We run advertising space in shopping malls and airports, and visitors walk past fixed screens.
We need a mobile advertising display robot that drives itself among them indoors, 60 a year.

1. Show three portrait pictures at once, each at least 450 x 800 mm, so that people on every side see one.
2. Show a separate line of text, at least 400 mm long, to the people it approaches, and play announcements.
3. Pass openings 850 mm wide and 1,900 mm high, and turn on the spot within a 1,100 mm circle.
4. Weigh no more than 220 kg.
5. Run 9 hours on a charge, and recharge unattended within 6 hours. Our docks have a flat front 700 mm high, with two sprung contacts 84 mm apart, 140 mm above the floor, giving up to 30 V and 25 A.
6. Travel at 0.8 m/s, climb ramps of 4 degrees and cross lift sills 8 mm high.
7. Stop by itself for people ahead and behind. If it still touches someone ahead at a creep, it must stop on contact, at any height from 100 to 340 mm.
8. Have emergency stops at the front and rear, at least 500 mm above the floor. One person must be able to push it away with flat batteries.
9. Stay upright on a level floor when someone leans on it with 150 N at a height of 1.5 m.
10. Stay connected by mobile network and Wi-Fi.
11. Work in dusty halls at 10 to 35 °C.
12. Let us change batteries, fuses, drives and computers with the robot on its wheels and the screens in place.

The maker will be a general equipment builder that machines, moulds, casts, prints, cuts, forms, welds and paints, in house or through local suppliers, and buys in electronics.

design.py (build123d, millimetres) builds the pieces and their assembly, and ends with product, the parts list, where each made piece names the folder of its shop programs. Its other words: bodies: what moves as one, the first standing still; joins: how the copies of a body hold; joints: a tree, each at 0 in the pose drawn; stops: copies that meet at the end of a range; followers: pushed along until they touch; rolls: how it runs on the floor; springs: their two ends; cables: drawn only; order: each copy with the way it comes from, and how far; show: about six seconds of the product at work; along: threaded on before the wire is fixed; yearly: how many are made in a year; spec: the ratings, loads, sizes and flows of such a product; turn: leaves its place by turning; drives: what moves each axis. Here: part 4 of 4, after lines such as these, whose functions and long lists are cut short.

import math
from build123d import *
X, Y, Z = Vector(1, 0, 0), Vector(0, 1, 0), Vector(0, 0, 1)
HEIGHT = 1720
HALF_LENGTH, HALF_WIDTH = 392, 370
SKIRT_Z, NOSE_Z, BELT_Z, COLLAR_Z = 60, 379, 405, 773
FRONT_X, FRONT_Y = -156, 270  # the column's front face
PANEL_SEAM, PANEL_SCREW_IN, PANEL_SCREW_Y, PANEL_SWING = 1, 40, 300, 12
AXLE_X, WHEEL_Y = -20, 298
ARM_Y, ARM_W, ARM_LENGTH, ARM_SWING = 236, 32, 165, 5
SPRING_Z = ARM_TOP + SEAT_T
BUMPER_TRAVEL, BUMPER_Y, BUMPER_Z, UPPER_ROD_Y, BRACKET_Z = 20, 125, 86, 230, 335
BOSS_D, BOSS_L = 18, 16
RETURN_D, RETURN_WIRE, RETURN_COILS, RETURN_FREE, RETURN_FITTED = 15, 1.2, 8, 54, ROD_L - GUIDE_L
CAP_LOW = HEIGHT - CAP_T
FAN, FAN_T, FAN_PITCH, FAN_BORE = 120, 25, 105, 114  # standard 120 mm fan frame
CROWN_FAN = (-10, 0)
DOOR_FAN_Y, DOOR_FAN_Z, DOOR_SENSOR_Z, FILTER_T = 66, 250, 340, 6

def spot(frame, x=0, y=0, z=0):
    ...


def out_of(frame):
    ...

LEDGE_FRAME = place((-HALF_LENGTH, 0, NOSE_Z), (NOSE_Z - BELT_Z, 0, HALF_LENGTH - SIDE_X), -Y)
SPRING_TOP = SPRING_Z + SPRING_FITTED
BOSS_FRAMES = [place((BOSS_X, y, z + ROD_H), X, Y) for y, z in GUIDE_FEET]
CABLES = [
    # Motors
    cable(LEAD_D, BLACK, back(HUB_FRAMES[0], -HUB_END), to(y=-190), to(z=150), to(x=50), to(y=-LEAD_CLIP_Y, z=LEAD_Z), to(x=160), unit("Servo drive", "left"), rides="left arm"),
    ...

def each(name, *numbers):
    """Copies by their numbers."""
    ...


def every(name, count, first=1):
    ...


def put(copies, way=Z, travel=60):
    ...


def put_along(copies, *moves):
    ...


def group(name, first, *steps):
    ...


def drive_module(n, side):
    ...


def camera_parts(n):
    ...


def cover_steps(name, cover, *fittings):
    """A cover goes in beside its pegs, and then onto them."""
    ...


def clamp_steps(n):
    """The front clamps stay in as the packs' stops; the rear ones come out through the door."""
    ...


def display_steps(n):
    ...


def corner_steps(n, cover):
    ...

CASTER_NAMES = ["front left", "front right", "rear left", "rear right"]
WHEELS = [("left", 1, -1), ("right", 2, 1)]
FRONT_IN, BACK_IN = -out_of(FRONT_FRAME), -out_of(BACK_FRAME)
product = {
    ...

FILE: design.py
    "springs": [
        *({"copy": f"Wheel spring-{n}", "from": ["body", [AXLE_X, s * ARM_Y, SPRING_TOP]], "to": [f"{side} arm", [AXLE_X, s * ARM_Y, SPRING_Z]]} for side, n, s in WHEELS),
        *({"copy": f"Bumper spring-{n}", "from": ["body", list(spot(f, z=BOSS_L + RETURN_FITTED))], "to": ["bumper", list(spot(f, z=BOSS_L))]} for n, f in enumerate(BOSS_FRAMES, 1)),
    ],
    # Direct drive: 7 N m on a 140 mm wheel pulls 100 N, and 2450 degrees a second are 3 m/s
    "drives": [{"joint": f"{side} drive", "by": [f"Hub stator-{n}", f"Hub rotor-{n}"], "rated": 7, "peak": 18, "speed": 2450, "brake": True} for side, n, _ in WHEELS],
    "rolls": {"along": [-1, 0, 0], "wheels": [*([f"{side} drive", f"Tyre-{n}"] for side, n, _ in WHEELS), *([f"{name} roll", f"Caster wheel-{n}"] for n, name in enumerate(CASTER_NAMES, 1))]},
    # Rails, which all return to the bus block's minus bar
    #   20 to 29.2 V, 50 A: both packs > bus block (main fuse) > main switch > bus block. The dock's pads and the socket charge at 29.2 V, 25 A
    #     through the dock relay and a 30 A branch fuse; the pads stay dead until the relay has seen the dock.
    #   Drive, 50 A: bus block > contactor > servo drive. Each motor lead carries three phases (15 A rated, 40 A peak), Hall sensors, encoder and brake coil (12 W).
    #   24 V, 15 A: bus block (20 A branch fuse) > regulator > power board > three displays, amplifier, safety relay with the lidar and the five range sensors, and release unit, each behind its own fuse; 9.4 A at most.
    #   12 V, 10 A: bus block (10 A branch fuse) > converter > navigation computer, media player, router and signal board; 4.2 A.
    #   5 V: the navigation computer feeds the cameras over USB, the media player the bar display.
    #   Loads of 244 W with the screens at full brightness, 20 W of losses and the drive's idle draw, and 64 W for brakes and driving during 60% of the time
    #     make 302 W, which takes 90% of 3072 Wh in 9.1 hours. On routes with more driving the media player dims the screens by 45 W in all.
    # Inputs and outputs
    #   Safety relay: two stop buttons, the lidar's protective field, four bumper switches, three rear and two drop sensors, both encoders, the release and the reset button in;
    #     out to the drive's stop input, which brakes, and then to the contactor's coil.
    #     The lead to each rear and drop sensor carries 24 V, 0 V and the switching output, which is high while the way is clear or the floor is there.
    #     It allows 1 m/s forward, where the lidar's field is 600 mm long and a stop takes 320 mm. Once that field is entered it stops the robot,
    #     and in reverse, in turning on the spot and at close quarters it allows 0.25 m/s, from which a stop takes 18 mm of the bumper's 20.
    #     With the bumper or the front field tripped, the reset button allows that creep in reverse only; with a rear sensor tripped, forward only.
    #   Brake release: the key switch opens the safety relay and puts the release unit's reserve on both brake coils, whether the main switch is on or the packs are flat.
    #   Signal board: three column lights, nose light and three fans out; the rear sensors' distances and the tape sensor in; RS-485 to the computer.
    #     Of the sensors it feeds only the tape sensor; each rear sensor's distance comes on one screened core, with the screen grounded at the board alone.
    #     Its supply has a two-pin plug of wider pitch, which fits no outlet.
    #   CAN runs from the computer through both packs to the servo drive; Ethernet to the lidar, and through the router to the media player.
    # Two filtered fans blow in at the door and one draws out at the crown, so air leaves the base by the wheels' wells.
    # A lead of several cores is one cable here. Plugs, ties every 200 mm, the silicone that seals the light strips' leads in their holes
    # and the 300 mm service loops to the door, panels and displays aren't drawn
    "cables": CABLES,
    "order": [
        group("chassis", "Floor plate-1", put(every("Pivot lug", 4), -Z), put(every("Sill", 2)), put(every("Caster tower", 4)), put(every("Post", 6)), put(every("Post cap", 6)),
              put("Cross tube-1"), put("Outrigger-1", -Y), put("Outrigger-2", Y), put(each("Shelf tab", 1, 3), Y), put(each("Shelf tab", 2, 4), -Y), put(every("Panel lug", 2), X)),
        # The base is built on trestles, up to the nose
        {"put": ["@chassis"]}, put(each("Tube plug", 1, 2), -X), put(each("Tube plug", 3, 4), X), put(every("Peg screw", 10)),
        *(put([f"Caster {part}-{n}" for part in ("plate", "fork", "wheel")], -Z, 100) for n in range(1, 5)), put(every("Caster screw", 16), -Z, 100), put(every("Caster nut", 16)),
        *drive_module(1, -1), *drive_module(2, 1), put(every("Wheel guard", 2)), put(every("Guard screw", 8)),
        *(put([f"Bumper switch-{n}", f"Plunger-{n}"]) for n in (1, 2)), put(every("Switch screw", 4)), put(each("Range sensor", 4, 5), -Z), put(each("Sensor nut", 4, 5)),
        put("Lead bush-1"), put("Tape sensor-1", -Z), put(every("Tape sensor screw", 2), -Z), put(every("Lead clip", 2)), put(every("Lead clip screw", 2)),
        group("electronics", "Shelf-1", put(every("Standoff", 8) + every("Shelf clinch nut", 10), -Z), put(["Power board-1", "Signal board-1"]), put(every("Board screw", 8)),
              put(["Navigation computer-1", "Safety relay-1", "Converter-1", "Bus block-1", "Contactor-1"]), put(every("Shelf unit screw", 10))),
        put(every("Isolator", 4)), put("@electronics", Z, 150), put(every("Shelf screw", 4)),
        group("lidar", "Lidar-1", put("Lidar plate-1"), put(every("Lidar screw", 4))),
        group("lidar mount", "Lidar bracket-1", put(every("Levelling screw", 3)), put(every("Levelling nut", 3), -Z), put("@lidar", -Z), put(every("Levelling nut", 3, 4), -Z)),
        *(group(f"bracket {n}", f"Guide bracket-{n}", put([f"Bumper switch-{n + 2}", f"Plunger-{n + 2}"]), put(every("Switch screw", 2, 2 * n + 3))) for n in (1, 2)),
        group("deck", "Deck-1", put(every("Peg screw", 10, 11), -Z), put("Edge guard-1"), put(["Media player-1", "Router-1", "Amplifier-1"]), put(every("Deck unit screw", 6)),
              put(["Servo drive-1", "Release unit-1", "Regulator-1", "Dock relay-1"], -Z), put(every("Deck unit screw", 8, 7), -Z),
              put("@bracket 1", -Z), put("@bracket 2", -Z), put("@lidar mount", -Z), put(every("Bracket screw", 6))),
        put("@deck", Z, 280), put(every("Deck screw", 6)),
        *(group(f"camera {n}", camera_parts(n), put(f"Camera bracket-{n}", X), put(every("Camera screw", 2, 2 * n - 1), X)) for n in (1, 2)),
        *(group(f"roof {n}", f"Slot roof-{n}", put(f"Nose stud-{n + 4}")) for n in (1, 2)),
        group("lower nose", "Lower nose-1", put(every("Bumper boss", 2), X, 250)),
        group("nose", "Upper nose-1", put(every("Nose stud", 4) + each("Bumper boss", 3, 4), X, 150), put("@roof 1", -Z), put("@roof 2", -Z), put("@lower nose", -Z), put("Nose rib-1", -Y), put("Nose rib-2", Y),
              put(every("Camera bezel", 2), X), put("@camera 1", X), put("@camera 2", X), put(every("Nose nut", 4), X), put("Nose light-1", out_of(LEDGE_FRAME)),
              put(every("Bumper spring", 4), X, 200), put(every("Bumper guide", 4), X, 200), put(every("Guide rod", 4), X, 200)),
        put("@nose", -X, 300), put(every("Guide screw", 4), -Z), *(put_along(every("Guide screw", 2, first), Z * -30, X * 150, Y * s * 200) for first, s in [(5, -1), (7, 1)]),
        put_along("Slot cover-1", Z * 15, X * 720), put_along(each("Nose nut", 5, 6), Z * 20, X * 620),
        group("pedestal", "Pedestal plate-1", put(every("Pedestal leg", 3), -Z), put(every("Pedestal foot", 3), -Z)), put("@pedestal"), put(every("Foot screw", 6)),
        group("column", "Column base-1", put(every("Column post", 3)), put("Column crown-1"), put("Column guard-1"), put(each("Peg screw", 21, 22), -Z), put(every("Peg screw", 4, 23)),
              put("Fan-1", -Z), put(every("Fan screw", 4)), put(every("Fan nut", 4), -Z), put(every("Antenna", 2)), put(every("Antenna nut", 2), -Z), put(every("Spacer", 5))),
        put("@column"), put(every("Column screw", 6)),
        put("Tail trim-1", X), put("Tail screw-1"), put("Tail light-1", X),
        *display_steps(2), *display_steps(3), *display_steps(1), *corner_steps(1, "Left corner-1"), *corner_steps(2, "Right corner-1"),
        put("Top cap-1"), put(every("Cap screw", 5)),
        # Shoulder, front panel, the base's covers and the packs go on last, and come off again with the robot standing on its wheels
        group("shoulder", "Shoulder back-1", put("Button well-1", BACK_IN), put("Left shoulder-1", -Y), put("Right shoulder-1", Y), put("Left facet-1", -Y), put("Right facet-1", Y),
              put(every("Panel clinch nut", 6, 3), Z, 5), put("Stop button-1", -BACK_IN), put("Panel nut-5", BACK_IN)),
        put("@shoulder", X, 720),
        group("front", "Front panel-1", put(every("Panel stud", 4), FRONT_IN, 15), put(every("Panel clinch nut", 2), Z, 5), put(every("Speaker baffle", 2), FRONT_IN, 15),
              put(["Bar display-1", "Bar screen-1"], FRONT_IN), put(every("Stud nut", 4), FRONT_IN, 20),
              put_along(every("Speaker dome", 2), FRONT_IN * 22, X * 80), put(every("Speaker", 2), FRONT_IN, 20), put(every("Speaker screw", 8), FRONT_IN, 20)),
        {**put("@front", -X, 250), "turn": {"at": [FRONT_X, 0, COLLAR_Z], "axis": [0, 1, 0], "angle": PANEL_SWING}}, put(every("Panel screw", 8), -Z),
        *cover_steps("left skirt", "Left skirt-1"), *cover_steps("right skirt", "Right skirt-1"), put(every("Cover screw", 2)),
        *cover_steps("rear corner 1", "Rear corner-1"), *cover_steps("rear corner 2", "Rear corner-2"), *(put_along(f"Cover screw-{n + 2}", Z * 60, Y * s * -90, X * 120) for _, n, s in WHEELS),
        *cover_steps("rear panel", "Rear panel-1", put(every("Rear clinch nut", 4), -X), put(["Main switch-1", "Charge socket-1", "Reset button-1", "Release switch-1", *every("Range sensor", 2)], X),
                     put(every("Sensor nut", 2) + every("Panel nut", 4), -X)),
        *(put_along(f"Cover screw-{n + 4}", Z * 30, Y * s * -80, X * 60) for _, n, s in WHEELS),
        put(every("Battery tray", 2), X, 600), *clamp_steps(1), *clamp_steps(2), put(every("Battery", 2), X, 600), *clamp_steps(3), *clamp_steps(4),
        group("pads", "Pad carrier-1", put(every("Charging pad", 2), X), put(every("Pad screw", 4) + every("Terminal screw", 2), X), put(every("Pad nut", 4) + every("Terminal sleeve", 2), -X)),
        group("door", "Service door-1", put(each("Rear clinch nut", 5, 6), -X), put("@pads", X), put(every("Carrier screw", 2), X),
              put(every("Ring lug", 2), -X), put(every("Terminal washer", 2), -X), put(every("Terminal nut", 2), -X), put(each("Fan", 2, 3), -X), put(every("Filter", 2), X),
              put(every("Filter screw", 8), X), put(every("Fan nut", 8, 5), -X), put("Range sensor-3", X), put("Sensor nut-3", -X)),
        put("@door", X), put(every("Door screw", 4), X),
    ],
    "show": [
        {"light": True, "seconds": 0.5},
        {"move": {"roll": 700}, "seconds": 2},
        {"move": {"left suspension": 4, "right suspension": 4, "bump": BUMPER_TRAVEL}, "seconds": 0.5},
        {"move": {"left suspension": 0, "right suspension": 0, "bump": 0, **{f"{name} swivel": 180 for name in CASTER_NAMES}}, "seconds": 1},
        {"move": {"roll": 0}, "seconds": 2},
    ],
    "spec": {"size": [None, None, HEIGHT], "grams": 180000, "volts": 25.6, "run_hours": 9,
             "flows": [{"of": "air", "in": [HALF_LENGTH - FAN_T - 5, DOOR_FAN_Y + 30, DOOR_FAN_Z + 30], "out": [CROWN_FAN[0], CROWN_FAN[1] + 30, CAP_LOW - 5]}]},
}
